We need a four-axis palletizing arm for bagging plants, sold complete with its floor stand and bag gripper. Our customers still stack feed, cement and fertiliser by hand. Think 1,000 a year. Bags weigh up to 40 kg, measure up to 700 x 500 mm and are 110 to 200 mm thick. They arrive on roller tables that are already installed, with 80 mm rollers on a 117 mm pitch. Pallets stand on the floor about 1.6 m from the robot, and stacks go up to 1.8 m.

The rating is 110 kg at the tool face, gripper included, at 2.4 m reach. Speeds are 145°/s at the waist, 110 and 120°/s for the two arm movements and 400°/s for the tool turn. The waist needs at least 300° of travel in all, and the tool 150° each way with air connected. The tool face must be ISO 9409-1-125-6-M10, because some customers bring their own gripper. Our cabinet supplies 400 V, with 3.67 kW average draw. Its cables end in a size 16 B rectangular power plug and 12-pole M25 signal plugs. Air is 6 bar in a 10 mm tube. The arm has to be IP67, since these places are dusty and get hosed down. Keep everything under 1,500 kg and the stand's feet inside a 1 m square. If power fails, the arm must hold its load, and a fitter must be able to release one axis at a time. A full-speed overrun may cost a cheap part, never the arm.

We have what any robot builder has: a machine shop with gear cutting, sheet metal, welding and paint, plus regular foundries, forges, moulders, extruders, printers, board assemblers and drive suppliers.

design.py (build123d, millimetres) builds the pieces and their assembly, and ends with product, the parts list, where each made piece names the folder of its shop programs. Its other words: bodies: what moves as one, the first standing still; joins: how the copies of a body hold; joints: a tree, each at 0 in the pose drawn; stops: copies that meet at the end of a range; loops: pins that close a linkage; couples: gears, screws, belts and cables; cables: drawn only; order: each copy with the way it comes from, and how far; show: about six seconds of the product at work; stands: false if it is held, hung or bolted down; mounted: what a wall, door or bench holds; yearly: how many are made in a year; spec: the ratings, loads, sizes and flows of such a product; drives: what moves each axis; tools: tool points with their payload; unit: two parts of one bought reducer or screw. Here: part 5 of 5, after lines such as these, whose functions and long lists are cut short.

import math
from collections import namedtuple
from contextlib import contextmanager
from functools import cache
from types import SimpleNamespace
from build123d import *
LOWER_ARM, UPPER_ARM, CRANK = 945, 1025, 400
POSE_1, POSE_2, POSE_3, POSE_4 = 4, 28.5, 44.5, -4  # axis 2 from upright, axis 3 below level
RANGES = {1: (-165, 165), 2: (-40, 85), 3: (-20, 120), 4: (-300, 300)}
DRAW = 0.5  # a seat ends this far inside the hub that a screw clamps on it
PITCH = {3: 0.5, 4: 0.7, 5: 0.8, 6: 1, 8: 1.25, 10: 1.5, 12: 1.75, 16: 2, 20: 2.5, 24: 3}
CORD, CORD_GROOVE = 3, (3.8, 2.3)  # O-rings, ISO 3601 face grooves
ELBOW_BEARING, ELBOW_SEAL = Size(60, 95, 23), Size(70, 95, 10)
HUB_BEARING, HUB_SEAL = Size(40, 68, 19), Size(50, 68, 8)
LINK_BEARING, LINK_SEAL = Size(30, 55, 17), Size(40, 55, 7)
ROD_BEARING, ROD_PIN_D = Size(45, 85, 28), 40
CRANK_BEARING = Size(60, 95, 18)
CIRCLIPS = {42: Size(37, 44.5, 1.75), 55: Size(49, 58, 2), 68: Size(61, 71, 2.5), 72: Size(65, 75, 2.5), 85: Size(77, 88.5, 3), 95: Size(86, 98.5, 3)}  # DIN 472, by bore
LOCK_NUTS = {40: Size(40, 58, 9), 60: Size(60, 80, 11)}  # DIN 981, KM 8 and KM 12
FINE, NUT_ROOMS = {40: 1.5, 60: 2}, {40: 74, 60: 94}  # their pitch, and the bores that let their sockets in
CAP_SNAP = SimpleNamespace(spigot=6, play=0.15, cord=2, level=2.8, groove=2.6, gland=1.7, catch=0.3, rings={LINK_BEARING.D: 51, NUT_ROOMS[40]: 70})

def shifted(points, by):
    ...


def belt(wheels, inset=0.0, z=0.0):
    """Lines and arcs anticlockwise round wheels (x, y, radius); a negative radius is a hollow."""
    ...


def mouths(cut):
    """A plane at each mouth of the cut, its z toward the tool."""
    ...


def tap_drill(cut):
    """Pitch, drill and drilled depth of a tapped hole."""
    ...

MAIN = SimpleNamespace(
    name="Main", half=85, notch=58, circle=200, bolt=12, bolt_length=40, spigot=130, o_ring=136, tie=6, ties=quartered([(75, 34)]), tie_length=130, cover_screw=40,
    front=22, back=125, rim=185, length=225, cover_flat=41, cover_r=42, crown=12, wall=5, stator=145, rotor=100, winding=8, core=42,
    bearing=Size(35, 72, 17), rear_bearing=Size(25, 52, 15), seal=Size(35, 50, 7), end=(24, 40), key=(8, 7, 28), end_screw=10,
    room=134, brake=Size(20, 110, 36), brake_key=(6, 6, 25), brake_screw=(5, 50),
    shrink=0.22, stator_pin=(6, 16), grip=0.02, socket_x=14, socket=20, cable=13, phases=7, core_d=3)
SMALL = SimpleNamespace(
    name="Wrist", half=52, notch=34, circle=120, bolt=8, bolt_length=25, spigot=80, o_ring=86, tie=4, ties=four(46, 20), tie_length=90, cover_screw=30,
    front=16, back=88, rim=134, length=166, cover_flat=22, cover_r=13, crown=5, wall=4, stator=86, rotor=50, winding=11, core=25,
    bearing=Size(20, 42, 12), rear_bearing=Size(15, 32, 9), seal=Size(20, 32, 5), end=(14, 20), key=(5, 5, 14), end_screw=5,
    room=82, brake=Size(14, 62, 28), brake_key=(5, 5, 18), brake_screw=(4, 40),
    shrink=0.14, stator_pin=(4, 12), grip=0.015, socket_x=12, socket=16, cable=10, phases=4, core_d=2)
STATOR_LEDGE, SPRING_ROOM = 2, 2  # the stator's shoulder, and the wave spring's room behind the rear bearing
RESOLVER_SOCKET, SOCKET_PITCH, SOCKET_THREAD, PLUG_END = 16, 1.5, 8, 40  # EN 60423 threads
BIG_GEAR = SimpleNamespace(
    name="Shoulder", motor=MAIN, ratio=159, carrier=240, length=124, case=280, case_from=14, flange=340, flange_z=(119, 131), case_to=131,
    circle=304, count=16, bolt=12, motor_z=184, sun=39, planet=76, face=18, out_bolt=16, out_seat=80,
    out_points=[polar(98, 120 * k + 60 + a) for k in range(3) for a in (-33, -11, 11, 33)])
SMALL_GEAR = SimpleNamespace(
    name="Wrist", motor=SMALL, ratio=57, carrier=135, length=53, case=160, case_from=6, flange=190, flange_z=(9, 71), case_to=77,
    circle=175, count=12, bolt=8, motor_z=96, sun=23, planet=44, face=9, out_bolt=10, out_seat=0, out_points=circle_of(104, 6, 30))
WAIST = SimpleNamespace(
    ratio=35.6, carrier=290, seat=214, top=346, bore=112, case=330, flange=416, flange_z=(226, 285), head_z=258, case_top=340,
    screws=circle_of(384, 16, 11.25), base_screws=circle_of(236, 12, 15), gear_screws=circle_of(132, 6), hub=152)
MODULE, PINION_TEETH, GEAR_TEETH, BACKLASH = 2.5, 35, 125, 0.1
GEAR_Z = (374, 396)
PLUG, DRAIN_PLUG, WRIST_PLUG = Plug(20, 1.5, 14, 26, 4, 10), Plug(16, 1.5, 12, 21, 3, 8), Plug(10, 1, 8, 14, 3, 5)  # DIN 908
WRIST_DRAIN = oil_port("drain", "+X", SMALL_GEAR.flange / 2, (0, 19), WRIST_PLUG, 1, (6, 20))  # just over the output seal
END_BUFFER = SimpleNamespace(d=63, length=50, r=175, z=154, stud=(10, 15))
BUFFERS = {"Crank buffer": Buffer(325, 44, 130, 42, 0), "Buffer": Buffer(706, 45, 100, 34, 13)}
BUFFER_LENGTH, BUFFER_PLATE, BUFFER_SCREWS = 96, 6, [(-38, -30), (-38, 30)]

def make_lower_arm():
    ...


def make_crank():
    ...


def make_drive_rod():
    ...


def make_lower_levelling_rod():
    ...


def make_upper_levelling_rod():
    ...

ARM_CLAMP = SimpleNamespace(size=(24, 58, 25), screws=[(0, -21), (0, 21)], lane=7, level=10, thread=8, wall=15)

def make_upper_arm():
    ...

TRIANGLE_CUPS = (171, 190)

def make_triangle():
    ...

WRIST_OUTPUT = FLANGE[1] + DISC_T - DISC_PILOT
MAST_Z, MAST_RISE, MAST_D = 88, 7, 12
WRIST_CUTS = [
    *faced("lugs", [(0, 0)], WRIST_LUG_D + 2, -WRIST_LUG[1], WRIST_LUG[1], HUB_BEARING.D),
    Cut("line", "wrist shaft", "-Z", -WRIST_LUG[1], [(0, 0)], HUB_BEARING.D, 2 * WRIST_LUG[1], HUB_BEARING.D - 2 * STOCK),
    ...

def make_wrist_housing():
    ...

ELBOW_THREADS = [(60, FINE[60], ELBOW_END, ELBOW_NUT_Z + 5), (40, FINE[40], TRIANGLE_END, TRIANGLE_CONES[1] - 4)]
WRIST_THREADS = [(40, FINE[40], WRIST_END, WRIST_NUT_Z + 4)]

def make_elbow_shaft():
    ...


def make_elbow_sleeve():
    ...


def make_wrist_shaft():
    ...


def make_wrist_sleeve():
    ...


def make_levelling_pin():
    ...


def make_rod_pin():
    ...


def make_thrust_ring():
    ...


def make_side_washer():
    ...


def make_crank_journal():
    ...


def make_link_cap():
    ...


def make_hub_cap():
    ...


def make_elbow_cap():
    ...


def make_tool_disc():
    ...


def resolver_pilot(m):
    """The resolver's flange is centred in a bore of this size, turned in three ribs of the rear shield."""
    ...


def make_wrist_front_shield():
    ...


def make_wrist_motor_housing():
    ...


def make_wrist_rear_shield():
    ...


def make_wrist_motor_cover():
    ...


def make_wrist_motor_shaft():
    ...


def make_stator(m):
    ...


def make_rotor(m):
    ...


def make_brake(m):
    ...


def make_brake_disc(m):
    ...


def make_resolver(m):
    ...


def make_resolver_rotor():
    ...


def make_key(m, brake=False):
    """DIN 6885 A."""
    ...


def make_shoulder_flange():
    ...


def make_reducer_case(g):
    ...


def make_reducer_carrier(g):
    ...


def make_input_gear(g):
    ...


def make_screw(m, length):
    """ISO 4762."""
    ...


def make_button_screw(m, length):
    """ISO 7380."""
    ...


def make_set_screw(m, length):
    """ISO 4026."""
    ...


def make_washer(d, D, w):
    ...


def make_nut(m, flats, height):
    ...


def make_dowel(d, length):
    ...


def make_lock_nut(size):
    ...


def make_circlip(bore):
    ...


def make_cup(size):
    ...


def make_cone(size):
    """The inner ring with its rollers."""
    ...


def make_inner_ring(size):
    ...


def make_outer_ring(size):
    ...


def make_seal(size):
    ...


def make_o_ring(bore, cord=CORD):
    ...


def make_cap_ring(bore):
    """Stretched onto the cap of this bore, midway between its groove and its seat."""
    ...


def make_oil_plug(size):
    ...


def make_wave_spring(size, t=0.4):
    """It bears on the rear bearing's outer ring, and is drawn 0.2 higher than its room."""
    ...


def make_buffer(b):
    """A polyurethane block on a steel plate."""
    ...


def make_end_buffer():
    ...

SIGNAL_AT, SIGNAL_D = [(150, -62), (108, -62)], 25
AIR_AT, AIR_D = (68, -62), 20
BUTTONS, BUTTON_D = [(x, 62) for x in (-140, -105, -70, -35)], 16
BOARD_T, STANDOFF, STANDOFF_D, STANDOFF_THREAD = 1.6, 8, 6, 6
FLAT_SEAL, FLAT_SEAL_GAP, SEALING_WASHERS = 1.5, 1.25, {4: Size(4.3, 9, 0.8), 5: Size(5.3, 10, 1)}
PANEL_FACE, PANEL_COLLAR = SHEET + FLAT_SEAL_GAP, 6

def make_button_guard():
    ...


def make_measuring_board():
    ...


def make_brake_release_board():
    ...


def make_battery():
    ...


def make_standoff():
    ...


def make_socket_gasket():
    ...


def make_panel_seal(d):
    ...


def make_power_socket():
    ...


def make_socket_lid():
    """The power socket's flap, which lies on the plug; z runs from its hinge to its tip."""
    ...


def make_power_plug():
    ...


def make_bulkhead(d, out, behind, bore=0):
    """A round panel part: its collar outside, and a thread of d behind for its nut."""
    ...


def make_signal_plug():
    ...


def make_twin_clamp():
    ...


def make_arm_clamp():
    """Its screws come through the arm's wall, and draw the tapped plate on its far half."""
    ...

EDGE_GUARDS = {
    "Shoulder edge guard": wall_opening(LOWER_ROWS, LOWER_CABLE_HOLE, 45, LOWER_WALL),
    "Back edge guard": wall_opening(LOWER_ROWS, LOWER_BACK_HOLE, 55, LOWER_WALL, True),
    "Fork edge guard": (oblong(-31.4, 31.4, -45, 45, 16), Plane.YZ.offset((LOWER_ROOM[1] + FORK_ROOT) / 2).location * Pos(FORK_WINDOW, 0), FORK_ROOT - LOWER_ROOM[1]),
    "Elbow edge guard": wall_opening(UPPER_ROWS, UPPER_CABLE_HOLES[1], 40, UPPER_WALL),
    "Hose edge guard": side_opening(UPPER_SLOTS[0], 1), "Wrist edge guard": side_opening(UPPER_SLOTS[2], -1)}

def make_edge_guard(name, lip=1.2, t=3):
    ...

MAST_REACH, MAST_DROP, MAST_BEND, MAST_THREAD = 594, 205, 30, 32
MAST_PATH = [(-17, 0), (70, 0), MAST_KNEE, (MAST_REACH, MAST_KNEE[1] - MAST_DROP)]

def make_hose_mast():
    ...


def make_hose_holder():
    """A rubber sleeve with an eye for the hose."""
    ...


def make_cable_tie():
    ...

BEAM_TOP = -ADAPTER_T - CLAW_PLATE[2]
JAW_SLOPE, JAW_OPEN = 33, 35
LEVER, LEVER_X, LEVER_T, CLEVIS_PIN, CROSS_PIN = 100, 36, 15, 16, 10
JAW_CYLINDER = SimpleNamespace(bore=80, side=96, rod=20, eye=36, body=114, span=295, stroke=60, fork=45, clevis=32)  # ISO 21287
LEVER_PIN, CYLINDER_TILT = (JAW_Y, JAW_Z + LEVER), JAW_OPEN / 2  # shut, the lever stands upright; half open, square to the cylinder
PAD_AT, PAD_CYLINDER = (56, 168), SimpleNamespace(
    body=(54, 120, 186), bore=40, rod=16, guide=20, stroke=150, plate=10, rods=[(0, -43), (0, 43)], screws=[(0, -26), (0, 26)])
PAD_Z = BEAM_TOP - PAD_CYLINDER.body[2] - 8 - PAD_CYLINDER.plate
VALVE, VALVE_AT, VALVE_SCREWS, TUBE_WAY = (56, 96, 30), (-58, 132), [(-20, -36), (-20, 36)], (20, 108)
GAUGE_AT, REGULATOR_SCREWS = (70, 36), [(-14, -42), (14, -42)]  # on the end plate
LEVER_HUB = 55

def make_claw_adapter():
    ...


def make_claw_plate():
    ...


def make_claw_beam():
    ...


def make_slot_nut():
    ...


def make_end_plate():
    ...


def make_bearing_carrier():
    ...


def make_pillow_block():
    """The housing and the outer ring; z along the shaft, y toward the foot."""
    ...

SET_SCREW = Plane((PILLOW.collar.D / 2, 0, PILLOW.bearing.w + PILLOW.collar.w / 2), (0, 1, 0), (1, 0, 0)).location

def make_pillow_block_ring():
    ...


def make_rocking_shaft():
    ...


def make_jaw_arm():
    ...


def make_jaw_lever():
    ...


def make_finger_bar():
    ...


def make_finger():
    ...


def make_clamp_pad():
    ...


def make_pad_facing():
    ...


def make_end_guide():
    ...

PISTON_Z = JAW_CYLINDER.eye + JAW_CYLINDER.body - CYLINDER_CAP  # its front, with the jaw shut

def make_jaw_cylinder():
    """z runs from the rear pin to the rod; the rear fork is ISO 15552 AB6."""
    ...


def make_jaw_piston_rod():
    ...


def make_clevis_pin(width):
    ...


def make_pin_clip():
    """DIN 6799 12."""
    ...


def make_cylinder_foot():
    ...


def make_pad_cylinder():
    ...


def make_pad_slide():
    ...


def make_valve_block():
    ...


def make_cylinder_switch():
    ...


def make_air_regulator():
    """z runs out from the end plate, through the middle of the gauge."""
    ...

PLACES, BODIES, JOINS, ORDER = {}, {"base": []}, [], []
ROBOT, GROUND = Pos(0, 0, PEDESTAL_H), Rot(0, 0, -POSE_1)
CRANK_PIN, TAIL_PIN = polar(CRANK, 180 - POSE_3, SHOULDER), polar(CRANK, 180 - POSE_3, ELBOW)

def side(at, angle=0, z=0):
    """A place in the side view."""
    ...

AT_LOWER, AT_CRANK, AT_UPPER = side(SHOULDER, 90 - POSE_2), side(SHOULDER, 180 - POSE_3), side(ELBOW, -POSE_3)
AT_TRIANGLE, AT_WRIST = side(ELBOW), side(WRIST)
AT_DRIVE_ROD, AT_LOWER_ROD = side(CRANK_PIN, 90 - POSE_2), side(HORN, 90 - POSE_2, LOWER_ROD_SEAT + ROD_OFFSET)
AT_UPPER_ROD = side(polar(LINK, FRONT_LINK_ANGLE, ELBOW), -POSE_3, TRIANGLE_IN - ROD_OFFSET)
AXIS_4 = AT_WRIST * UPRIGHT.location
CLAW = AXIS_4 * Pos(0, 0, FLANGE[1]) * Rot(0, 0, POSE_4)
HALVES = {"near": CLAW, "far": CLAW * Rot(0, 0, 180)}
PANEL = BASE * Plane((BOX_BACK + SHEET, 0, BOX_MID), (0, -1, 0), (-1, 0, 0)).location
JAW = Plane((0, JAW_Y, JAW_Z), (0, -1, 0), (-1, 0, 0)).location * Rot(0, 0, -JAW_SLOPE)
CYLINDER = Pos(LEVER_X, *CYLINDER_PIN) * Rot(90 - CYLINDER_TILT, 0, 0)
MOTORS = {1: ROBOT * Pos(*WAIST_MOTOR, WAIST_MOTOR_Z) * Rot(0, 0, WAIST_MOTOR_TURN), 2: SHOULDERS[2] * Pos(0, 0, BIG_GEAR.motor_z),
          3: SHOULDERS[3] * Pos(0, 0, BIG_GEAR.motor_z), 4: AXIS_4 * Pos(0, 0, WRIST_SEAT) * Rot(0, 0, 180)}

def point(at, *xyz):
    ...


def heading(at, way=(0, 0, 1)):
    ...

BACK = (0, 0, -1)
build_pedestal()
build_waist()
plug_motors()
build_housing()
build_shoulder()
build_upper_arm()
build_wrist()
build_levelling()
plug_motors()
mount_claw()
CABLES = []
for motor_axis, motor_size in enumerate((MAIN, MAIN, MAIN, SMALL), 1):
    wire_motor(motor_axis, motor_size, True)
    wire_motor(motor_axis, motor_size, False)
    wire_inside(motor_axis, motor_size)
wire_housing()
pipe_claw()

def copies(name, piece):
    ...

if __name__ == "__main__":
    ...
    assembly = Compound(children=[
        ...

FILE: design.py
        *copies("Standoff", make_standoff()),  # Standoff
        *copies("Socket gasket", make_socket_gasket()),  # Socket gasket
        *copies("Panel seal 25", make_panel_seal(SIGNAL_D)),  # Panel seal 25
        *copies("Panel seal 20", make_panel_seal(AIR_D)),  # Panel seal 20
        *copies("Panel seal 16", make_panel_seal(BUTTON_D)),  # Panel seal 16
        *copies("Power socket", make_power_socket()),  # Power socket
        *copies("Socket lid", make_socket_lid()),  # Socket lid
        *copies("Screw M4x10", make_screw(4, 10)),  # Screw M4x10
        *copies("Signal socket", make_bulkhead(SIGNAL_D, 18, 14)),  # Signal socket
        *copies("Panel nut M25", make_nut(25, 30, 4)),  # Panel nut M25
        *copies("Air inlet", make_bulkhead(AIR_D, 16, 18, 8)),  # Air inlet
        *copies("Panel nut M20", make_nut(20, 25, 4)),  # Panel nut M20
        *copies("Brake button", make_bulkhead(BUTTON_D, 6, 22)),  # Brake button
        *copies("Panel nut M16", make_nut(16, 21, 4)),  # Panel nut M16
        *copies("Button guard", make_button_guard()),  # Button guard
        *copies("Screw M4x12", make_screw(4, 12)),  # Screw M4x12
        *copies("Measuring board", make_measuring_board()),  # Measuring board
        *copies("Brake release board", make_brake_release_board()),  # Brake release board
        *copies("Battery", make_battery()),  # Battery
        *copies("Screw M3x6", make_screw(3, 6)),  # Screw M3x6
        *copies("Sealing washer 4", make_washer(*SEALING_WASHERS[4])),  # Sealing washer 4
        *copies("Sealing washer 5", make_washer(*SEALING_WASHERS[5])),  # Sealing washer 5
        *copies("Power plug", make_power_plug()),  # Power plug
        *copies("Signal plug", make_signal_plug()),  # Signal plug
        *copies("Lower arm", make_lower_arm()),  # Lower arm
        *copies("Crank buffer", make_buffer(BUFFERS["Crank buffer"])),  # Crank buffer
        *copies("Buffer", make_buffer(BUFFERS["Buffer"])),  # Buffer
        *copies("End buffer", make_end_buffer()),  # End buffer
        *copies("Screw M8x20", make_screw(8, 20)),  # Screw M8x20
        *copies("Crank", make_crank()),  # Crank
        *copies("Crank journal", make_crank_journal()),  # Crank journal
        *copies("Bearing 6012 inner", make_inner_ring(CRANK_BEARING)),  # Bearing 6012 inner
        *copies("Bearing 6012 outer", make_outer_ring(CRANK_BEARING)),  # Bearing 6012 outer
        *copies("O-ring 224", make_o_ring(224)),  # O-ring 224
        *copies("Shoulder reducer case", make_reducer_case(BIG_GEAR)),  # Shoulder reducer case

        *copies("Shoulder reducer carrier", make_reducer_carrier(BIG_GEAR)),  # Shoulder reducer carrier
        *copies("Screw M16x100", make_screw(16, 100)),  # Screw M16x100
        *copies("Shoulder flange", make_shoulder_flange()),  # Shoulder flange
        *copies("O-ring 265", make_o_ring(265)),  # O-ring 265
        *copies("Screw M12x45", make_screw(12, 45)),  # Screw M12x45
        *copies("Shoulder input gear", make_input_gear(BIG_GEAR)),  # Shoulder input gear
        *copies("Screw M10x30", make_screw(10, 30)),  # Screw M10x30
        *copies("Screw M12x40", make_screw(12, 40)),  # Screw M12x40
        *copies("Upper arm", make_upper_arm()),  # Upper arm
        *copies("Arm clamp", make_arm_clamp()),  # Arm clamp
        *copies("Button screw M8x40", make_button_screw(8, 40)),  # Button screw M8x40
        *copies("Twin clamp", make_twin_clamp()),  # Twin clamp
        *copies("Shoulder edge guard", make_edge_guard("Shoulder edge guard")),  # Shoulder edge guard
        *copies("Back edge guard", make_edge_guard("Back edge guard")),  # Back edge guard
        *copies("Fork edge guard", make_edge_guard("Fork edge guard")),  # Fork edge guard
        *copies("Elbow edge guard", make_edge_guard("Elbow edge guard")),  # Elbow edge guard
        *copies("Hose edge guard", make_edge_guard("Hose edge guard")),  # Hose edge guard
        *copies("Wrist edge guard", make_edge_guard("Wrist edge guard")),  # Wrist edge guard
        *copies("Circlip 95", make_circlip(95)),  # Circlip 95
        *copies("Bearing 32012 inner", make_cone(ELBOW_BEARING)),  # Bearing 32012 inner
        *copies("Bearing 32012 outer", make_cup(ELBOW_BEARING)),  # Bearing 32012 outer
        *copies("Seal 70x95", make_seal(ELBOW_SEAL)),  # Seal 70x95
        *copies("Circlip 68", make_circlip(68)),  # Circlip 68
        *copies("Bearing 32008 inner", make_cone(HUB_BEARING)),  # Bearing 32008 inner
        *copies("Bearing 32008 outer", make_cup(HUB_BEARING)),  # Bearing 32008 outer
        *copies("Seal 50x68", make_seal(HUB_SEAL)),  # Seal 50x68
        *copies("Elbow shaft", make_elbow_shaft()),  # Elbow shaft
        *copies("Elbow sleeve", make_elbow_sleeve()),  # Elbow sleeve
        *copies("Lock nut M60", make_lock_nut(LOCK_NUTS[60])),  # Lock nut M60
        *copies("Elbow cap", make_elbow_cap()),  # Elbow cap
        *copies("Drive rod", make_drive_rod()),  # Drive rod
        *copies("Bearing 22209 inner", make_inner_ring(ROD_BEARING)),  # Bearing 22209 inner
        *copies("Bearing 22209 outer", make_outer_ring(ROD_BEARING)),  # Bearing 22209 outer
        *copies("Circlip 85", make_circlip(85)),  # Circlip 85
        *copies("Side washer", make_side_washer()),  # Side washer
        *copies("Thrust ring", make_thrust_ring()),  # Thrust ring
        *copies("Rod pin", make_rod_pin()),  # Rod pin
        *copies("Washer 8 large", make_washer(8.4, 24, 2)),  # Washer 8 large
        *copies("Button screw M8x16", make_button_screw(8, 16)),  # Button screw M8x16
        *copies("Wrist housing", make_wrist_housing()),  # Wrist housing
        *copies("Wrist oil plug", make_oil_plug(WRIST_PLUG)),  # Wrist oil plug
        *copies("O-ring 145", make_o_ring(145)),  # O-ring 145
        *copies("Wrist reducer case", make_reducer_case(SMALL_GEAR)),  # Wrist reducer case
        *copies("Wrist reducer carrier", make_reducer_carrier(SMALL_GEAR)),  # Wrist reducer carrier
        *copies("Screw M8x55", make_screw(8, 55)),  # Screw M8x55
        *copies("O-ring 86", make_o_ring(86)),  # O-ring 86
        *copies("Wrist front shield", make_wrist_front_shield()),  # Wrist front shield
        *copies("Seal 20x32", make_seal(SMALL.seal)),  # Seal 20x32
        *copies("Wrist motor shaft", make_wrist_motor_shaft()),  # Wrist motor shaft
        *copies("Wrist rotor", make_rotor(SMALL)),  # Wrist rotor
        *copies("Bearing 6004 inner", make_inner_ring(SMALL.bearing)),  # Bearing 6004 inner
        *copies("Bearing 6004 outer", make_outer_ring(SMALL.bearing)),  # Bearing 6004 outer
        *copies("Bearing 6002 inner", make_inner_ring(SMALL.rear_bearing)),  # Bearing 6002 inner
        *copies("Bearing 6002 outer", make_outer_ring(SMALL.rear_bearing)),  # Bearing 6002 outer
        *copies("Circlip 42", make_circlip(42)),  # Circlip 42
        *copies("Wrist brake key", make_key(SMALL, brake=True)),  # Wrist brake key
        *copies("Wrist motor housing", make_wrist_motor_housing()),  # Wrist motor housing
        *copies("Wrist stator", make_stator(SMALL)),  # Wrist stator
        *copies("Dowel 4x12", make_dowel(*SMALL.stator_pin)),  # Dowel 4x12
        *copies("Wrist wave spring", make_wave_spring(SMALL.rear_bearing)),  # Wrist wave spring
        *copies("Screw M4x90", make_screw(4, 90)),  # Screw M4x90
        *copies("Wrist rear shield", make_wrist_rear_shield()),  # Wrist rear shield
        *copies("Wrist brake", make_brake(SMALL)),  # Wrist brake
        *copies("Wrist brake disc", make_brake_disc(SMALL)),  # Wrist brake disc
        *copies("Wrist resolver", make_resolver(SMALL)),  # Wrist resolver
        *copies("Wrist resolver rotor", make_resolver_rotor()),  # Wrist resolver rotor
        *copies("Screw M4x40", make_screw(4, 40)),  # Screw M4x40
        *copies("Wrist motor cover", make_wrist_motor_cover()),  # Wrist motor cover
        *copies("Screw M4x30", make_screw(4, 30)),  # Screw M4x30
        *copies("Wrist key", make_key(SMALL)),  # Wrist key
        *copies("Wrist input gear", make_input_gear(SMALL_GEAR)),  # Wrist input gear
        *copies("Screw M5x25", make_screw(5, 25)),  # Screw M5x25
        *copies("Tool disc", make_tool_disc()),  # Tool disc
        *copies("Screw M10x35", make_screw(10, 35)),  # Screw M10x35
        *copies("Dowel 10x20", make_dowel(10, 20)),  # Dowel 10x20
        *copies("Wrist shaft", make_wrist_shaft()),  # Wrist shaft
        *copies("Wrist sleeve", make_wrist_sleeve()),  # Wrist sleeve
        *copies("Lock nut M40", make_lock_nut(LOCK_NUTS[40])),  # Lock nut M40
        *copies("Hub cap", make_hub_cap()),  # Hub cap
        *copies("Hub cap O-ring", make_cap_ring(NUT_ROOMS[40])),  # Hub cap O-ring
        *copies("Levelling pin", make_levelling_pin()),  # Levelling pin
        *copies("Upper levelling rod", make_upper_levelling_rod()),  # Upper levelling rod
        *copies("Circlip 55", make_circlip(55)),  # Circlip 55
        *copies("Bearing 32006 inner", make_cone(LINK_BEARING)),  # Bearing 32006 inner
        *copies("Bearing 32006 outer", make_cup(LINK_BEARING)),  # Bearing 32006 outer
        *copies("Seal 40x55", make_seal(LINK_SEAL)),  # Seal 40x55
        *copies("Triangle", make_triangle()),  # Triangle
        *copies("Lower levelling rod", make_lower_levelling_rod()),  # Lower levelling rod
        *copies("Shim", make_washer(13, 19, DRAW)),  # Shim
        *copies("Washer 12 large", make_washer(13, 37, 3)),  # Washer 12 large
        *copies("Screw M12x90", make_screw(12, 90)),  # Screw M12x90
        *copies("Link cap", make_link_cap()),  # Link cap
        *copies("Link cap O-ring", make_cap_ring(LINK_BEARING.D)),  # Link cap O-ring
        *copies("Hose mast", make_hose_mast()),  # Hose mast
        *copies("Nut M12", make_nut(12, 18, 10.8)),  # Nut M12
        *copies("Hose holder", make_hose_holder()),  # Hose holder
        *copies("Cable tie", make_cable_tie()),  # Cable tie
        *copies("Claw adapter", make_claw_adapter()),  # Claw adapter
        *copies("Claw beam", make_claw_beam()),  # Claw beam
        *copies("Slot nut", make_slot_nut()),  # Slot nut
        *copies("Claw plate", make_claw_plate()),  # Claw plate
        *copies("Screw M8x22", make_screw(8, 22)),  # Screw M8x22
        *copies("Valve block", make_valve_block()),  # Valve block
        *copies("Cylinder foot", make_cylinder_foot()),  # Cylinder foot
        *copies("Jaw cylinder", make_jaw_cylinder()),  # Jaw cylinder
        *copies("Jaw piston rod", make_jaw_piston_rod()),  # Jaw piston rod
        *copies("Cylinder switch", make_cylinder_switch()),  # Cylinder switch
        *copies("Screw M8x30", make_screw(8, 30)),  # Screw M8x30
        *copies("Foot pin", make_clevis_pin(JAW_CYLINDER.fork)),  # Foot pin
        *copies("Clevis pin", make_clevis_pin(JAW_CYLINDER.clevis)),  # Clevis pin
        *copies("Pin clip", make_pin_clip()),  # Pin clip
        *copies("Bearing carrier", make_bearing_carrier()),  # Bearing carrier
        *copies("Rocking shaft", make_rocking_shaft()),  # Rocking shaft
        *copies("Jaw lever", make_jaw_lever()),  # Jaw lever
        *copies("Dowel 10x55", make_dowel(CROSS_PIN, LEVER_HUB)),  # Dowel 10x55
        *copies("Dowel 10x50", make_dowel(CROSS_PIN, 50)),  # Dowel 10x50
        *copies("Pillow block", make_pillow_block()),  # Pillow block
        *copies("Pillow block ring", make_pillow_block_ring()),  # Pillow block ring
        *copies("Set screw M6x5", make_set_screw(6, 5)),  # Set screw M6x5
        *copies("Jaw arm", make_jaw_arm()),  # Jaw arm
        *copies("Finger bar", make_finger_bar()),  # Finger bar
        *copies("Screw M8x35", make_screw(8, 35)),  # Screw M8x35
        *copies("Finger", make_finger()),  # Finger
        *copies("Button screw M8x30", make_button_screw(8, 30)),  # Button screw M8x30
        *copies("Washer 8 thick", make_washer(8.4, 21, 4)),  # Washer 8 thick
        *copies("Pad cylinder", make_pad_cylinder()),  # Pad cylinder
        *copies("Pad slide", make_pad_slide()),  # Pad slide
        *copies("Clamp pad", make_clamp_pad()),  # Clamp pad
        *copies("Pad facing", make_pad_facing()),  # Pad facing
        *copies("End guide", make_end_guide()),  # End guide
        *copies("End plate", make_end_plate()),  # End plate
        *copies("Button screw M8x20", make_button_screw(8, 20)),  # Button screw M8x20
        *copies("Air regulator", make_air_regulator()),  # Air regulator
    ])


# ---------------------------------------------------------------- product
WHITE, GREY, PALE, BLACK = "#ecece2 paint", "#8d9094 paint", "#b4b8aa paint", "#1b1b1d paint"
ORANGE, BLUE = "#d2491a paint", "#2f78a8 paint"
IRON, LIGHT, STEEL, TOUGH, BAR_AL = "ductile iron", "aluminium A356", "mild steel S235", "alloy steel 42CrMo4", "aluminium 6061-T6"
MADE = {
    "Base": (IRON, WHITE), "Frame": (IRON, WHITE), "Lower arm": (IRON, WHITE), "Crank": (IRON, WHITE), "Drive rod": (IRON, WHITE),
    "Upper arm": (IRON, WHITE), "Wrist housing": (IRON, WHITE), "Triangle": (IRON, WHITE), "Lower levelling rod": (IRON, WHITE),
    "Upper levelling rod": (LIGHT, WHITE), "Shoulder flange": (IRON, WHITE),
    "Elbow shaft": (TOUGH, "steel"), "Elbow sleeve": ("steel C45", "steel"), "Wrist shaft": (TOUGH, WHITE), "Wrist sleeve": ("steel C45", "steel"),
    "Levelling pin": (TOUGH, "steel"), "Rod pin": (TOUGH, WHITE), "Thrust ring": ("steel C45", "steel"), "Crank journal": (TOUGH, "steel"),
    "Stop pin": (TOUGH, WHITE), "Cable tube": (BAR_AL, "aluminium"), "Tool disc": ("steel C45", "blackened steel"),
    "Link cap": (BAR_AL, WHITE), "Hub cap": (BAR_AL, WHITE), "Elbow cap": (BAR_AL, WHITE),
    "Waist pinion": (TOUGH, "steel"), "Centre gear": (TOUGH, "steel"),
    **{f"{m.name} {piece}": kind for m in (MAIN, SMALL) for piece, kind in {
        "front shield": ("cast iron", WHITE), "motor housing": ("aluminium 6063-T6", WHITE), "rear shield": (LIGHT, WHITE),
        "motor cover": (LIGHT, WHITE), "motor shaft": (TOUGH, "steel")}.items()},
    "Housing wall": ("steel DC01", GREY), "Housing lid": ("steel DC01", GREY), "Connector plate": ("steel DC01", GREY),
    "Measuring board": ("FR4", "green plastic"), "Brake release board": ("FR4", "green plastic"), "Hose mast": (TOUGH, GREY),
    "Pedestal plate": (STEEL, PALE), "Pedestal leg": (STEEL, PALE), "Pedestal rail": (STEEL, PALE), "Anchor plate": (STEEL, PALE),
    "Claw adapter": (BAR_AL, BLACK), "Claw plate": (BAR_AL, "aluminium"), "Claw beam": ("aluminium 6063-T6", "aluminium"), "End plate": (BAR_AL, BLACK),
    "Bearing carrier": (STEEL, ORANGE), "Rocking shaft": ("steel C45", "blackened steel"), "Jaw arm": (BAR_AL, BLUE), "Jaw lever": (STEEL, BLACK),
    "Finger bar": (BAR_AL, ORANGE), "Finger": ("structural steel S355", BLACK), "Clamp pad": ("stainless steel 304", "stainless steel"), "End guide": ("structural steel S355", BLACK),
    "Pad facing": ("rubber NBR", "black rubber"), "Housing rim": (STEEL, GREY), "Housing gasket": ("foam", "black rubber"), "Button guard": (BAR_AL, BLACK),
    "Cylinder foot": (BAR_AL, BLACK), "Guide sleeve": ("steel C45", "blackened steel"), "Calibration stud": ("steel C45", "blackened steel"),
    "Tube collar": ("acetal (POM)", "white plastic"), "Side washer": ("acetal (POM)", "white plastic"), "Vent collar": (STEEL, PALE),
}


def tapped(d, points, z0, z1, pitch=None, male=False):
    return [{"male": male, "d": d, "pitch": pitch or PITCH[d], "from": [x, y, z0], "to": [x, y, z1]} for x, y in points]


def on_axis(d, pitch, z0, z1, male=True):
    return tapped(d, [(0, 0)], z0, z1, pitch, male)


def threads_of(cut):
    return [{"male": False, "d": cut.d, "pitch": tap_drill(cut)[0], "from": point(mouth.location), "to": point(mouth.location, 0, 0, -cut.depth)} for mouth in mouths(cut)]


def bought(name, grams, finish="steel", material="steel", **words):
    return {"bought": name, "grams": grams, "finish": finish, "material": material, **words}


WAIST_REDUCER = "hollow cycloidal reducer of size 320, 35.6:1, 3136 N m, with main bearings and seals"
SHOULDER_REDUCER = "cycloidal reducer of size 500, 159:1, 4900 N m, with main bearings and seal"
WRIST_REDUCER = "cycloidal reducer of size 40, 57:1, 412 N m, with main bearings and seal"
MAIN_MOTOR = "frameless tooth-coil servo motor 145 x 79, 400 V, 26 N m at standstill, 18 N m at 3200 rpm, 48 N m peak, Pt1000 in the winding"  # 21 kPa in the air gap
WRIST_MOTOR = "frameless servo motor 86, 400 V, 3.5 N m rated, 10 N m peak, 4000 rpm, Pt1000 in the winding"
JAW_AIR = "pneumatic cylinder ISO 21287 80 x 60 with self-adjusting end cushions for 8 J, rear fork, rod clevis and two 24 V switches, 6 bar"
PAD_AIR = f"guided pneumatic cylinder {PAD_CYLINDER.bore} x {PAD_CYLINDER.stroke}"
BEARING_GRAMS = {"32012": 600, "32008": 280, "32006": 170, "22209": 620, "6012": 410, "6207": 290, "6205": 130, "6004": 70, "6002": 30}
BEARING_KINDS = {"3": "taper roller", "2": "sealed spherical roller", "6": "sealed ball"}
BEARING_BUILDS = {**dict.fromkeys(("6012", "6207", "6004"), " C3"), **dict.fromkeys(("6205", "6002"), " C3, creep-free")}
MOTOR_CONNECTORS = {"Main power": (MAIN.socket, "630 V 30 A, 3 poles, earth and brake pair"), "Wrist power": (SMALL.socket, "630 V 12 A, 3 poles, earth and brake pair"),
                    "Resolver": (RESOLVER_SOCKET, "8 poles")}
POWER_SOCKET = "rectangular socket 16 B with flap, 500 V 35 A, 12 power and 12 signal contacts, earth"
STANDARD = {"Screw": "ISO4762", "Button screw": "ISO7380", "Set screw": "ISO4026", "Dowel": "ISO2338", "Clinch nut": "CLINCH", "Nut": "ISO4032"}
BOUGHT = {
    **{name: {"bought": f"{STANDARD[kind]} {size}"} for name in PLACES for kind, _, size in [name.rpartition(" ")] if kind in STANDARD},
    **{f"Screw {size}": {"bought": f"ISO4762 {size}", "finish": WHITE} for size in ("M16x55", "M12x45", "M8x55")},
    **{f"Bearing {number} {ring}": bought(f"{BEARING_KINDS[number[0]]} bearing {number}{BEARING_BUILDS.get(number, '')}", round(grams * share))
       for number, grams in BEARING_GRAMS.items() for ring, share in zip(("inner", "outer"), (0.66, 0.34) if number[0] == "3" else (0.45, 0.55))},
    **{name: bought(f"shaft seal DIN 3760 {name[5:]} NBR", 15, "black rubber", "rubber NBR") for name in PLACES if name.startswith("Seal")},
    **{name: bought(f"{name}x{CORD} NBR", 4, "black rubber", "rubber NBR") for name in PLACES if name.startswith("O-ring")},
    **{f"{cap} O-ring": bought(f"O-ring {CAP_SNAP.rings[bore]}x{CAP_SNAP.cord} NBR 70 Shore A", grams, "black rubber", "rubber NBR")
       for cap, bore, grams in (("Link cap", LINK_BEARING.D, 0.7), ("Hub cap", NUT_ROOMS[40], 0.9))},
    **{f"Circlip {bore}": bought(f"circlip DIN 472 {bore}x{clip.w}", bore ** 2 // 300, "blackened steel", "spring steel", flexible=True) for bore, clip in CIRCLIPS.items()},
    **{f"Lock nut M{d}": bought(f"self-locking slotted nut, sizes of DIN 981, M{d}x{FINE[d]}", 3 * d, threads=on_axis(d, FINE[d], 0, nut.w, False)) for d, nut in LOCK_NUTS.items()},
    **{f"Panel nut M{d}": bought(f"panel nut M{d}x1.5", 8, "nickel", "brass", threads=on_axis(d, 1.5, 0, 4, False)) for d in (SIGNAL_D, AIR_D, BUTTON_D)},
    **{f"Dowel {size}": bought(f"hardened dowel pin ISO 8734 {size}", grams) for size, grams in (("10x50", 31), ("10x55", 34))},
    "Base bolt": {"bought": "ISO4017 M24x70"}, "Washer 24": {"bought": "ISO7089 M24"},
    "Standoff": bought(f"weld stud with blind thread ISO 13918 IT M3, {STANDOFF_D} x {STANDOFF}", 1.5, "copper", threads=tapped(3, [(0, 0)], STANDOFF, STANDOFF - STANDOFF_THREAD)),
    "Socket gasket": bought("flange gasket NBR for a rectangular socket 16 B", 4, "black rubber", "rubber NBR"),
    **{f"Panel seal {d}": bought(f"flat sealing ring NBR {d}x{d + PANEL_COLLAR}x{FLAT_SEAL}", 0.5, "black rubber", "rubber NBR") for d in (SIGNAL_D, AIR_D, BUTTON_D)},
    "Washer 8 large": bought("washer ISO 7093 8", 6), "Washer 10 large": bought("washer ISO 7093 10", 12), "Washer 12 large": bought("washer ISO 7093 12", 22),
    "Washer 5 thick": bought("washer DIN 7349 5", 2.5), "Shim": bought("shim DIN 988 13x19x0.5", 0.6),
    "Washer 8 thick": bought("washer DIN 7349 8", 9), "Lock washer 5": bought("wedge lock washer pair DIN 25201 5", 0.5),
    "Clevis pin": bought("headed clevis pin 16 x 37 with groove", 65), "Foot pin": bought("headed clevis pin 16 x 50 with groove", 85), "Pin clip": {"bought": "DIN6799 12"},
    "Earth stud": bought("threaded weld stud ISO 13918 PT M5x12", 2, "copper", threads=on_axis(5, PITCH[5], 0, 12)), "Earth lug": bought("serrated ring terminal M5, 2.5 mm2", 2, "nickel", "brass"),
    "Cable entry": bought("snap-in cable entry plate 170 x 110 for ten cables, with strain relief", 340, "black rubber", "rubber EPDM"),
    "Harness clamp": bought("split clamp block for four cables", 70, "black plastic", "PA6"),
    "Bundle clamp": bought("split clamp block for ten cables, with rubber liners", 400, "black plastic", "PA6"),
    "Waist reducer case": bought(WAIST_REDUCER, 34000, WHITE),
    "Waist reducer carrier": bought(WAIST_REDUCER, 43000, threads=tapped(16, WAIST.base_screws, WAIST.seat, WAIST.seat + 30)),
    "Waist reducer input": bought(WAIST_REDUCER, 3500, threads=tapped(8, WAIST.gear_screws, GEAR_Z[0], GEAR_Z[0] - 16)),
    "Shoulder reducer case": bought(SHOULDER_REDUCER, 17500, WHITE), "Shoulder reducer carrier": bought(SHOULDER_REDUCER, 39500),
    "Shoulder input gear": bought(SHOULDER_REDUCER, 420),
    "Wrist reducer case": bought(WRIST_REDUCER, 4700, WHITE, threads=threads_of(WRIST_DRAIN[1])), "Wrist input gear": bought(WRIST_REDUCER, 110),
    "Wrist reducer carrier": bought(WRIST_REDUCER, 4600, threads=tapped(10, SMALL_GEAR.out_points, 0, 20)),
    "Main stator": bought(MAIN_MOTOR, 5800, "copper"), "Main rotor": bought(MAIN_MOTOR, 3700),
    "Wrist stator": bought(WRIST_MOTOR, 1600, "copper"), "Wrist rotor": bought(WRIST_MOTOR, 450),
    **{f"Main {piece}": bought("spring-applied holding brake 24 V 24 W, 32 N m", grams, "blackened steel") for piece, grams in (("brake", 2100), ("brake disc", 200))},
    **{f"Wrist {piece}": bought("spring-applied holding brake 24 V 11 W, 4 N m", grams, "blackened steel") for piece, grams in (("brake", 480), ("brake disc", 50))},
    **{f"{m.name} {piece}": bought(f"resolver size 15, 7 V, on a centring flange of {resolver_pilot(m)}", grams)
       for m in (MAIN, SMALL) for piece, grams in (("resolver", 160), ("resolver rotor", 25))},
    **{f"{m.name} key": bought("parallel key DIN 6885 A {}x{}x{}".format(*m.key), grams) for m, grams in ((MAIN, 11), (SMALL, 2.5))},
    **{f"{m.name} brake key": bought("parallel key DIN 6885 A {}x{}x{}".format(*m.brake_key), grams) for m, grams in ((MAIN, 7), (SMALL, 3.3))},
    **{f"{name} socket": bought(f"round keyed socket IP67 with its seal, M{d}, {poles}", 2 * d, "nickel", "brass", threads=on_axis(d, SOCKET_PITCH, 0, -SOCKET_THREAD))
       for name, (d, poles) in MOTOR_CONNECTORS.items()},
    **{f"{name} plug": bought(f"round keyed plug IP67, {poles}", 3 * d, WHITE, "brass") for name, (d, poles) in MOTOR_CONNECTORS.items()},
    **{f"{m.name} wave spring": bought(f"wave spring washer for a bearing of {m.rear_bearing.D}, free height 3.5, {newtons} N at {SPRING_ROOM}", grams, "blackened steel", "spring steel", flexible=True)
       for m, newtons, grams in ((MAIN, 150, 1.6), (SMALL, 80, 0.6))},
    "Motor earth lug": bought("serrated ring terminal M4, 2.5 mm2", 1.5, "nickel", "brass"), **{f"Sealing washer {m}": {"bought": f"NYLON M{m}"} for m in SEALING_WASHERS},
    **{name: bought(f"screw plug DIN 908 M{p.d}x{p.pitch} with sealing ring", grams, "blackened steel", threads=on_axis(p.d, p.pitch, 0, -p.length))
       for name, p, grams in (("Oil plug", PLUG, 45), ("Drain plug", DRAIN_PLUG, 24), ("Wrist oil plug", WRIST_PLUG, 7))},
    "End buffer": bought(f"round crash buffer {END_BUFFER.d} x {END_BUFFER.length} with stud M{END_BUFFER.stud[0]}, polyurethane 60 Shore D, 1100 J in 20", 240, "black rubber", "polyurethane",
                         threads=on_axis(END_BUFFER.stud[0], None, 0, -END_BUFFER.stud[1])),
    "Twin clamp": bought("twin cable clamp DIN 3015-3 with cover plate", 35, "white plastic", "PA6"),
    "Arm clamp": bought("cable clamp DIN 3015 for two cables, with tapped plate", 90, "black plastic", "steel",
                        threads=tapped(8, ARM_CLAMP.screws, ARM_CLAMP.size[2] - ARM_CLAMP.thread, ARM_CLAMP.size[2])),
    **{name: bought(f"edge guard profile EPDM, {round(belt(outline).length)} long", 20, "black rubber", "rubber EPDM") for name, (outline, *_) in EDGE_GUARDS.items()},
    **{name: bought(f"stop buffer {BUFFER_LENGTH} x {b.width}, polyurethane 95 Shore A on a steel plate", grams, WHITE) for (name, b), grams in zip(BUFFERS.items(), (1020, 650))},
    "Power socket": bought(POWER_SOCKET, 260, "aluminium", "aluminium"), "Socket lid": bought(POWER_SOCKET, 35, "black plastic", "PA6"),
    "Power plug": bought("rectangular plug 16 B in its hood, 500 V 35 A", 380, "#3c3e44 paint", "aluminium"),
    "Signal socket": bought("round keyed socket, 12 poles, M25", 45, "nickel", "brass", threads=on_axis(SIGNAL_D, 1.5, 0, -14)),
    "Signal plug": bought("round keyed plug, 12 poles", 90, "nickel", "brass"),
    "Air inlet": bought("bulkhead push-in fitting 10, M20", 40, "nickel", "brass", threads=on_axis(AIR_D, 1.5, 0, -18)),
    "Brake button": bought("push button 16 mm IP67, 24 V 3 A", 18, "stainless steel", threads=on_axis(BUTTON_D, 1.5, 0, -22)),
    "Battery": bought("lithium primary battery pack 7.2 V 3.6 Ah with fuse and plug", 70, "blue plastic", "plastic"),
    "Hose holder": bought("rubber hose holder with sleeve for a rod of 12", 80, "black rubber", "rubber"),
    "Cable tie": bought("cable tie 8 x 250", 3, "black plastic", "PA6", flexible=True),
    "Slot nut": bought("slot nut 8 M8", 12, "zinc steel", threads=tapped(8, [(0, 0)], 4, -7)),
    "Pillow block": bought("pillow block bearing UCP205", 680, BLUE, "cast iron"),
    "Pillow block ring": bought("pillow block bearing UCP205", 120, threads=[{"male": False, "d": 6, "pitch": PITCH[6], "from": point(SET_SCREW), "to": point(SET_SCREW, 0, 0, -5)}]),
    "Jaw cylinder": bought(JAW_AIR, 1650, "aluminium", "aluminium"), "Jaw piston rod": bought(JAW_AIR, 850),
    "Cylinder switch": bought(JAW_AIR, 3, "black plastic", "plastic"),
    "Pad cylinder": bought(PAD_AIR, 1800, "aluminium", "aluminium", threads=tapped(8, PAD_CYLINDER.screws, 0, -16)),
    "Pad slide": bought(PAD_AIR, 1050, threads=tapped(8, PAD_CYLINDER.screws, PAD_Z - BEAM_TOP, PAD_Z - BEAM_TOP + PAD_CYLINDER.plate)),
    "Valve block": bought("valve block with two bistable 5/2 solenoid valves 24 V 2 W, inlet check valve, 5 bar regulator plate and switch inputs", 380, "white plastic", "aluminium", threads=tapped(8, VALVE_SCREWS, 0, 16)),
    "Air regulator": bought("air regulator G1/4 with gauge, 10 bar", 420, "#d8d8d8 paint", "aluminium", threads=tapped(5, shifted(REGULATOR_SCREWS, (-14, 0)), 0, 12)),
}
PIECES = {name: {"folder": name.lower().replace(" ", "_"), "material": material, "finish": finish} for name, (material, finish) in MADE.items()}
for threaded, ends in (("Elbow shaft", ELBOW_THREADS), ("Wrist shaft", WRIST_THREADS)):
    PIECES[threaded]["threads"] = [thread for end in ends for thread in on_axis(*end)]
PIECES["Hose mast"]["threads"] = [{"male": True, "d": MAST_D, "pitch": PITCH[MAST_D], "from": [*MAST_PATH[0], 0], "to": [MAST_PATH[0][0] + MAST_THREAD, 0, 0]}]
PIECES["Wrist housing"]["threads"] = threads_of(WRIST_CUTS[-1])
PIECES["Rod pin"]["inside"] = "blackened steel"

UP, ACROSS = [0, 0, 1], [0, 1, 0]
WAIST_RATIO = WAIST.ratio * GEAR_TEETH / PINION_TEETH
EFFICIENCY, MAIN_TORQUE, SMALL_TORQUE = 0.85, (26, 48), (3.5, 10)  # lasting at standstill, and peak
JAW_STROKE = round(2 * LEVER * math.sin(math.radians(JAW_OPEN / 2)))


def hinge(name, parent, moves, at, axis=ACROSS, **words):
    return {"name": name, "type": "hinge", "on": parent, "moves": moves, "at": at, "axis": axis, **words}


def servo(axis, motor, copy, torques, ratio, speed):
    rated, peak = (int(torque * ratio * EFFICIENCY) for torque in torques)
    return {"joint": f"axis {axis}", "by": [f"{motor.name} stator-{copy}", f"{motor.name} rotor-{copy}"], "rated": rated, "peak": peak, "speed": speed, "brake": True}


def claw_at(jaws, pads):
    return {f"{name} {joint}": value for name in HALVES for joint, value in (("piston", jaws), ("pad", pads))}


product = {
    "name": "Four-axis palletizing robot with bag claw",
    "yearly": 1000,
    "pieces": PIECES | BOUGHT,
    "bodies": BODIES,
    # Screws get thread locker, and the joints that are never opened (motor shields, connector housing to base) liquid sealant; neither is listed
    "joins": JOINS,
    "joints": [
        hinge("axis 1", "base", "frame", point(ROBOT, 0, 0, WAIST.flange_z[1]), UP, range=[end - POSE_1 for end in RANGES[1]]),
        # The buffers on the lower arm are met at 22 and 158 degrees between the arms, and the links clear each other from 18 to 164.
        # The controller keeps that angle within 25 to 155, which gives the reach of 2403, and keeps the claw off the pedestal.
        hinge("axis 2", "frame", "lower arm", point(AT_LOWER), range=[end - POSE_2 for end in RANGES[2]], after={"axis 3": 22.5 - POSE_3}),
        hinge("axis 3", "frame", "crank", point(AT_CRANK), range=[end - POSE_3 for end in RANGES[3]], after={"axis 2": 50 - POSE_2}),
        hinge("elbow", "lower arm", "upper arm", point(AT_UPPER)),
        hinge("crank pin", "crank", "drive rod", point(AT_DRIVE_ROD)),
        hinge("triangle hub", "lower arm", "triangle", point(AT_TRIANGLE, 0, 0, sum(TRIANGLE_CUPS) / 2)),
        hinge("horn pin", "frame", "lower rod", point(AT_LOWER_ROD)),
        hinge("front pin", "triangle", "upper rod", point(AT_UPPER_ROD)),
        hinge("wrist pivot", "upper arm", "wrist", point(AT_WRIST)),
        # The range is the robot's own; with the claw's hose loop the controller allows 180 degrees each way
        hinge("axis 4", "wrist", "claw", point(AXIS_4, 0, 0, WRIST_OUTPUT), UP, range=[end - POSE_4 for end in RANGES[4]]),
        hinge("centre gear", "frame", "centre gear", point(ROBOT, 0, 0, GEAR_Z[0]), UP),
        *[hinge(f"rotor {axis}", "wrist" if axis == 4 else "frame", f"rotor {axis}", point(at), UP if axis in (1, 4) else ACROSS) for axis, at in MOTORS.items()],
        *[joint for name, half in HALVES.items() for joint in (
            hinge(f"{name} jaw", "claw", f"{name} jaw", point(half * JAW), heading(half * JAW)),
            hinge(f"{name} barrel", "claw", f"{name} barrel", point(half * CYLINDER), heading(half * JAW)),
            {"name": f"{name} piston", "type": "slide", "on": f"{name} barrel", "moves": f"{name} piston", "at": point(half * CYLINDER, 0, 0, PISTON_Z),
             "axis": heading(half * CYLINDER, BACK), "range": [0, JAW_CYLINDER.stroke]},
            {"name": f"{name} pad", "type": "slide", "on": "claw", "moves": f"{name} pad", "at": point(half, *PAD_AT, PAD_Z), "axis": [0, 0, -1], "range": [0, PAD_CYLINDER.stroke]})],
    ],
    "stops": [{"joint": f"{name} {joint}", "at": at, "between": [f"{moving}-{k}", f"{fixed}-{k}"]} for k, name in enumerate(HALVES, 1)
              for joint, moving, fixed, stroke in (("piston", "Jaw piston rod", "Jaw cylinder", JAW_CYLINDER.stroke), ("pad", "Pad slide", "Pad cylinder", PAD_CYLINDER.stroke))
              for at in (0, stroke)],
    "loops": [
        {"between": ["drive rod", "upper arm"], "at": point(side(TAIL_PIN)), "axis": ACROSS},
        {"between": ["lower rod", "triangle"], "at": point(AT_LOWER_ROD, LOWER_ARM, 0, 0), "axis": ACROSS},
        {"between": ["upper rod", "wrist"], "at": point(AT_UPPER_ROD, UPPER_ARM, 0, 0), "axis": ACROSS},
        *[{"between": [f"{name} piston", f"{name} jaw"], "at": point(half, LEVER_X, *LEVER_PIN), "axis": heading(half * JAW)} for name, half in HALVES.items()],
    ],
    "couples": [
        {"follows": "centre gear", "drive": "axis 1", "ratio": WAIST.ratio, "between": ["Waist reducer input-1", "Waist reducer carrier-1"], "unit": True},
        {"follows": "rotor 1", "drive": "centre gear", "ratio": -GEAR_TEETH / PINION_TEETH, "between": ["Waist pinion-1", "Centre gear-1"]},
        *[{"follows": f"rotor {k + 1}", "drive": f"axis {k + 1}", "ratio": BIG_GEAR.ratio, "between": [f"Shoulder input gear-{k}", f"Shoulder reducer carrier-{k}"], "unit": True} for k in (1, 2)],
        {"follows": "rotor 4", "drive": "axis 4", "ratio": SMALL_GEAR.ratio, "between": ["Wrist input gear-1", "Wrist reducer carrier-1"], "unit": True},
    ],

    "drives": [
        servo(1, MAIN, 1, MAIN_TORQUE, WAIST_RATIO, 145), servo(2, MAIN, 2, MAIN_TORQUE, BIG_GEAR.ratio, 110),
        servo(3, MAIN, 3, MAIN_TORQUE, BIG_GEAR.ratio, 120), servo(4, SMALL, 1, SMALL_TORQUE, SMALL_GEAR.ratio, 400),
        *[{"joint": f"{name} piston", "by": [f"Jaw cylinder-{k}", f"Jaw piston rod-{k}"], "rated": 2350, "peak": 2820, "speed": 250} for k, name in enumerate(HALVES, 1)],
        *[{"joint": f"{name} pad", "by": [f"Pad cylinder-{k}", f"Pad slide-{k}"], "rated": 525, "peak": 625, "speed": 250} for k, name in enumerate(HALVES, 1)],
    ],
    "tools": [{"on": "Tool disc-1", "at": point(CLAW), "payload_kg": 110}],  # the rating at the tool face; in use the claw itself takes 67.8 of it
    # Supply, all from the cabinet, which fuses each rail and whose two-channel stop circuit opens the motor contactors and drops the brakes:
    #   400 V drives, 16 A lasting and 30 A peak for motors 1 to 3, 2.5 and 7 A for motor 4: power socket, one cable each (4 x 2.5 mm2, or 4 x 0.75 for motor 4, and a brake pair), the motor's power socket
    #   24 V 3.5 A for the brakes: power socket, brake release board (the cabinet's brake output or a guarded button for each axis; a 36 V clamp lets each brake close quickly), the brake pairs
    #   24 V 1 A for one brake while that supply is off: portable battery of 2 Ah with its own 16 B plug, power socket, brake release board and its guarded button, the brake pair
    #   24 V 0.3 A for the measuring board: signal socket 1, with its serial line; four cables of four pairs to the motors' resolver sockets (resolver, and the Pt1000 in the winding)
    #   7.2 V 0.25 mA from the battery while the supply is off: the board's controller alone, which pulses the resolvers and keeps the turn counts for 18 months
    #   24 V 0.5 A for the claw: signal socket 2, claw cable, valve block, four cylinder switches
    #   earth: power socket, a lead each to the plate's stud and to the base's screw, and a core of each motor cable to the earth screw in its rear shield
    #   air at 6 bar: air inlet, blue hose, regulator, valve block, two tubes to each cylinder
    "cables": CABLES,
    "order": ORDER,
    "show": [
        {"move": claw_at(0, 100), "seconds": 0.4},
        {"move": {"axis 2": -18, "axis 3": -32}, "seconds": 0.9},
        {"move": {"axis 1": -90, "axis 2": 5, "axis 3": -20, "axis 4": 90}, "seconds": 1.2},
        {"move": {"axis 2": 32, "axis 3": 18}, "seconds": 0.9},
        {"move": claw_at(JAW_STROKE, 0), "seconds": 0.5},
        {"move": {"axis 2": -10, "axis 3": -28}, "seconds": 0.9},
        {"move": {"axis 1": 0, "axis 2": 0, "axis 3": 0, "axis 4": 0}, "seconds": 1.3},
        {"move": claw_at(0, 0), "seconds": 0.4},
    ],
    "stands": False,  # anchored to the floor, inside the cell's fence
    "mounted": [f"Anchor plate-{k}" for k in range(1, 5)],
    "spec": {
        "grams": 925000 + 67800 + 260000,
        "volts": 400, "watts": 3670, "ip": 67,
        "flows": [{"of": "air", "bar": 6, "in": point(PANEL, *AIR_AT, PANEL_FACE + 14), "out": point(PANEL, *AIR_AT, PANEL_FACE - 16), "bore": 6}],
    },
}
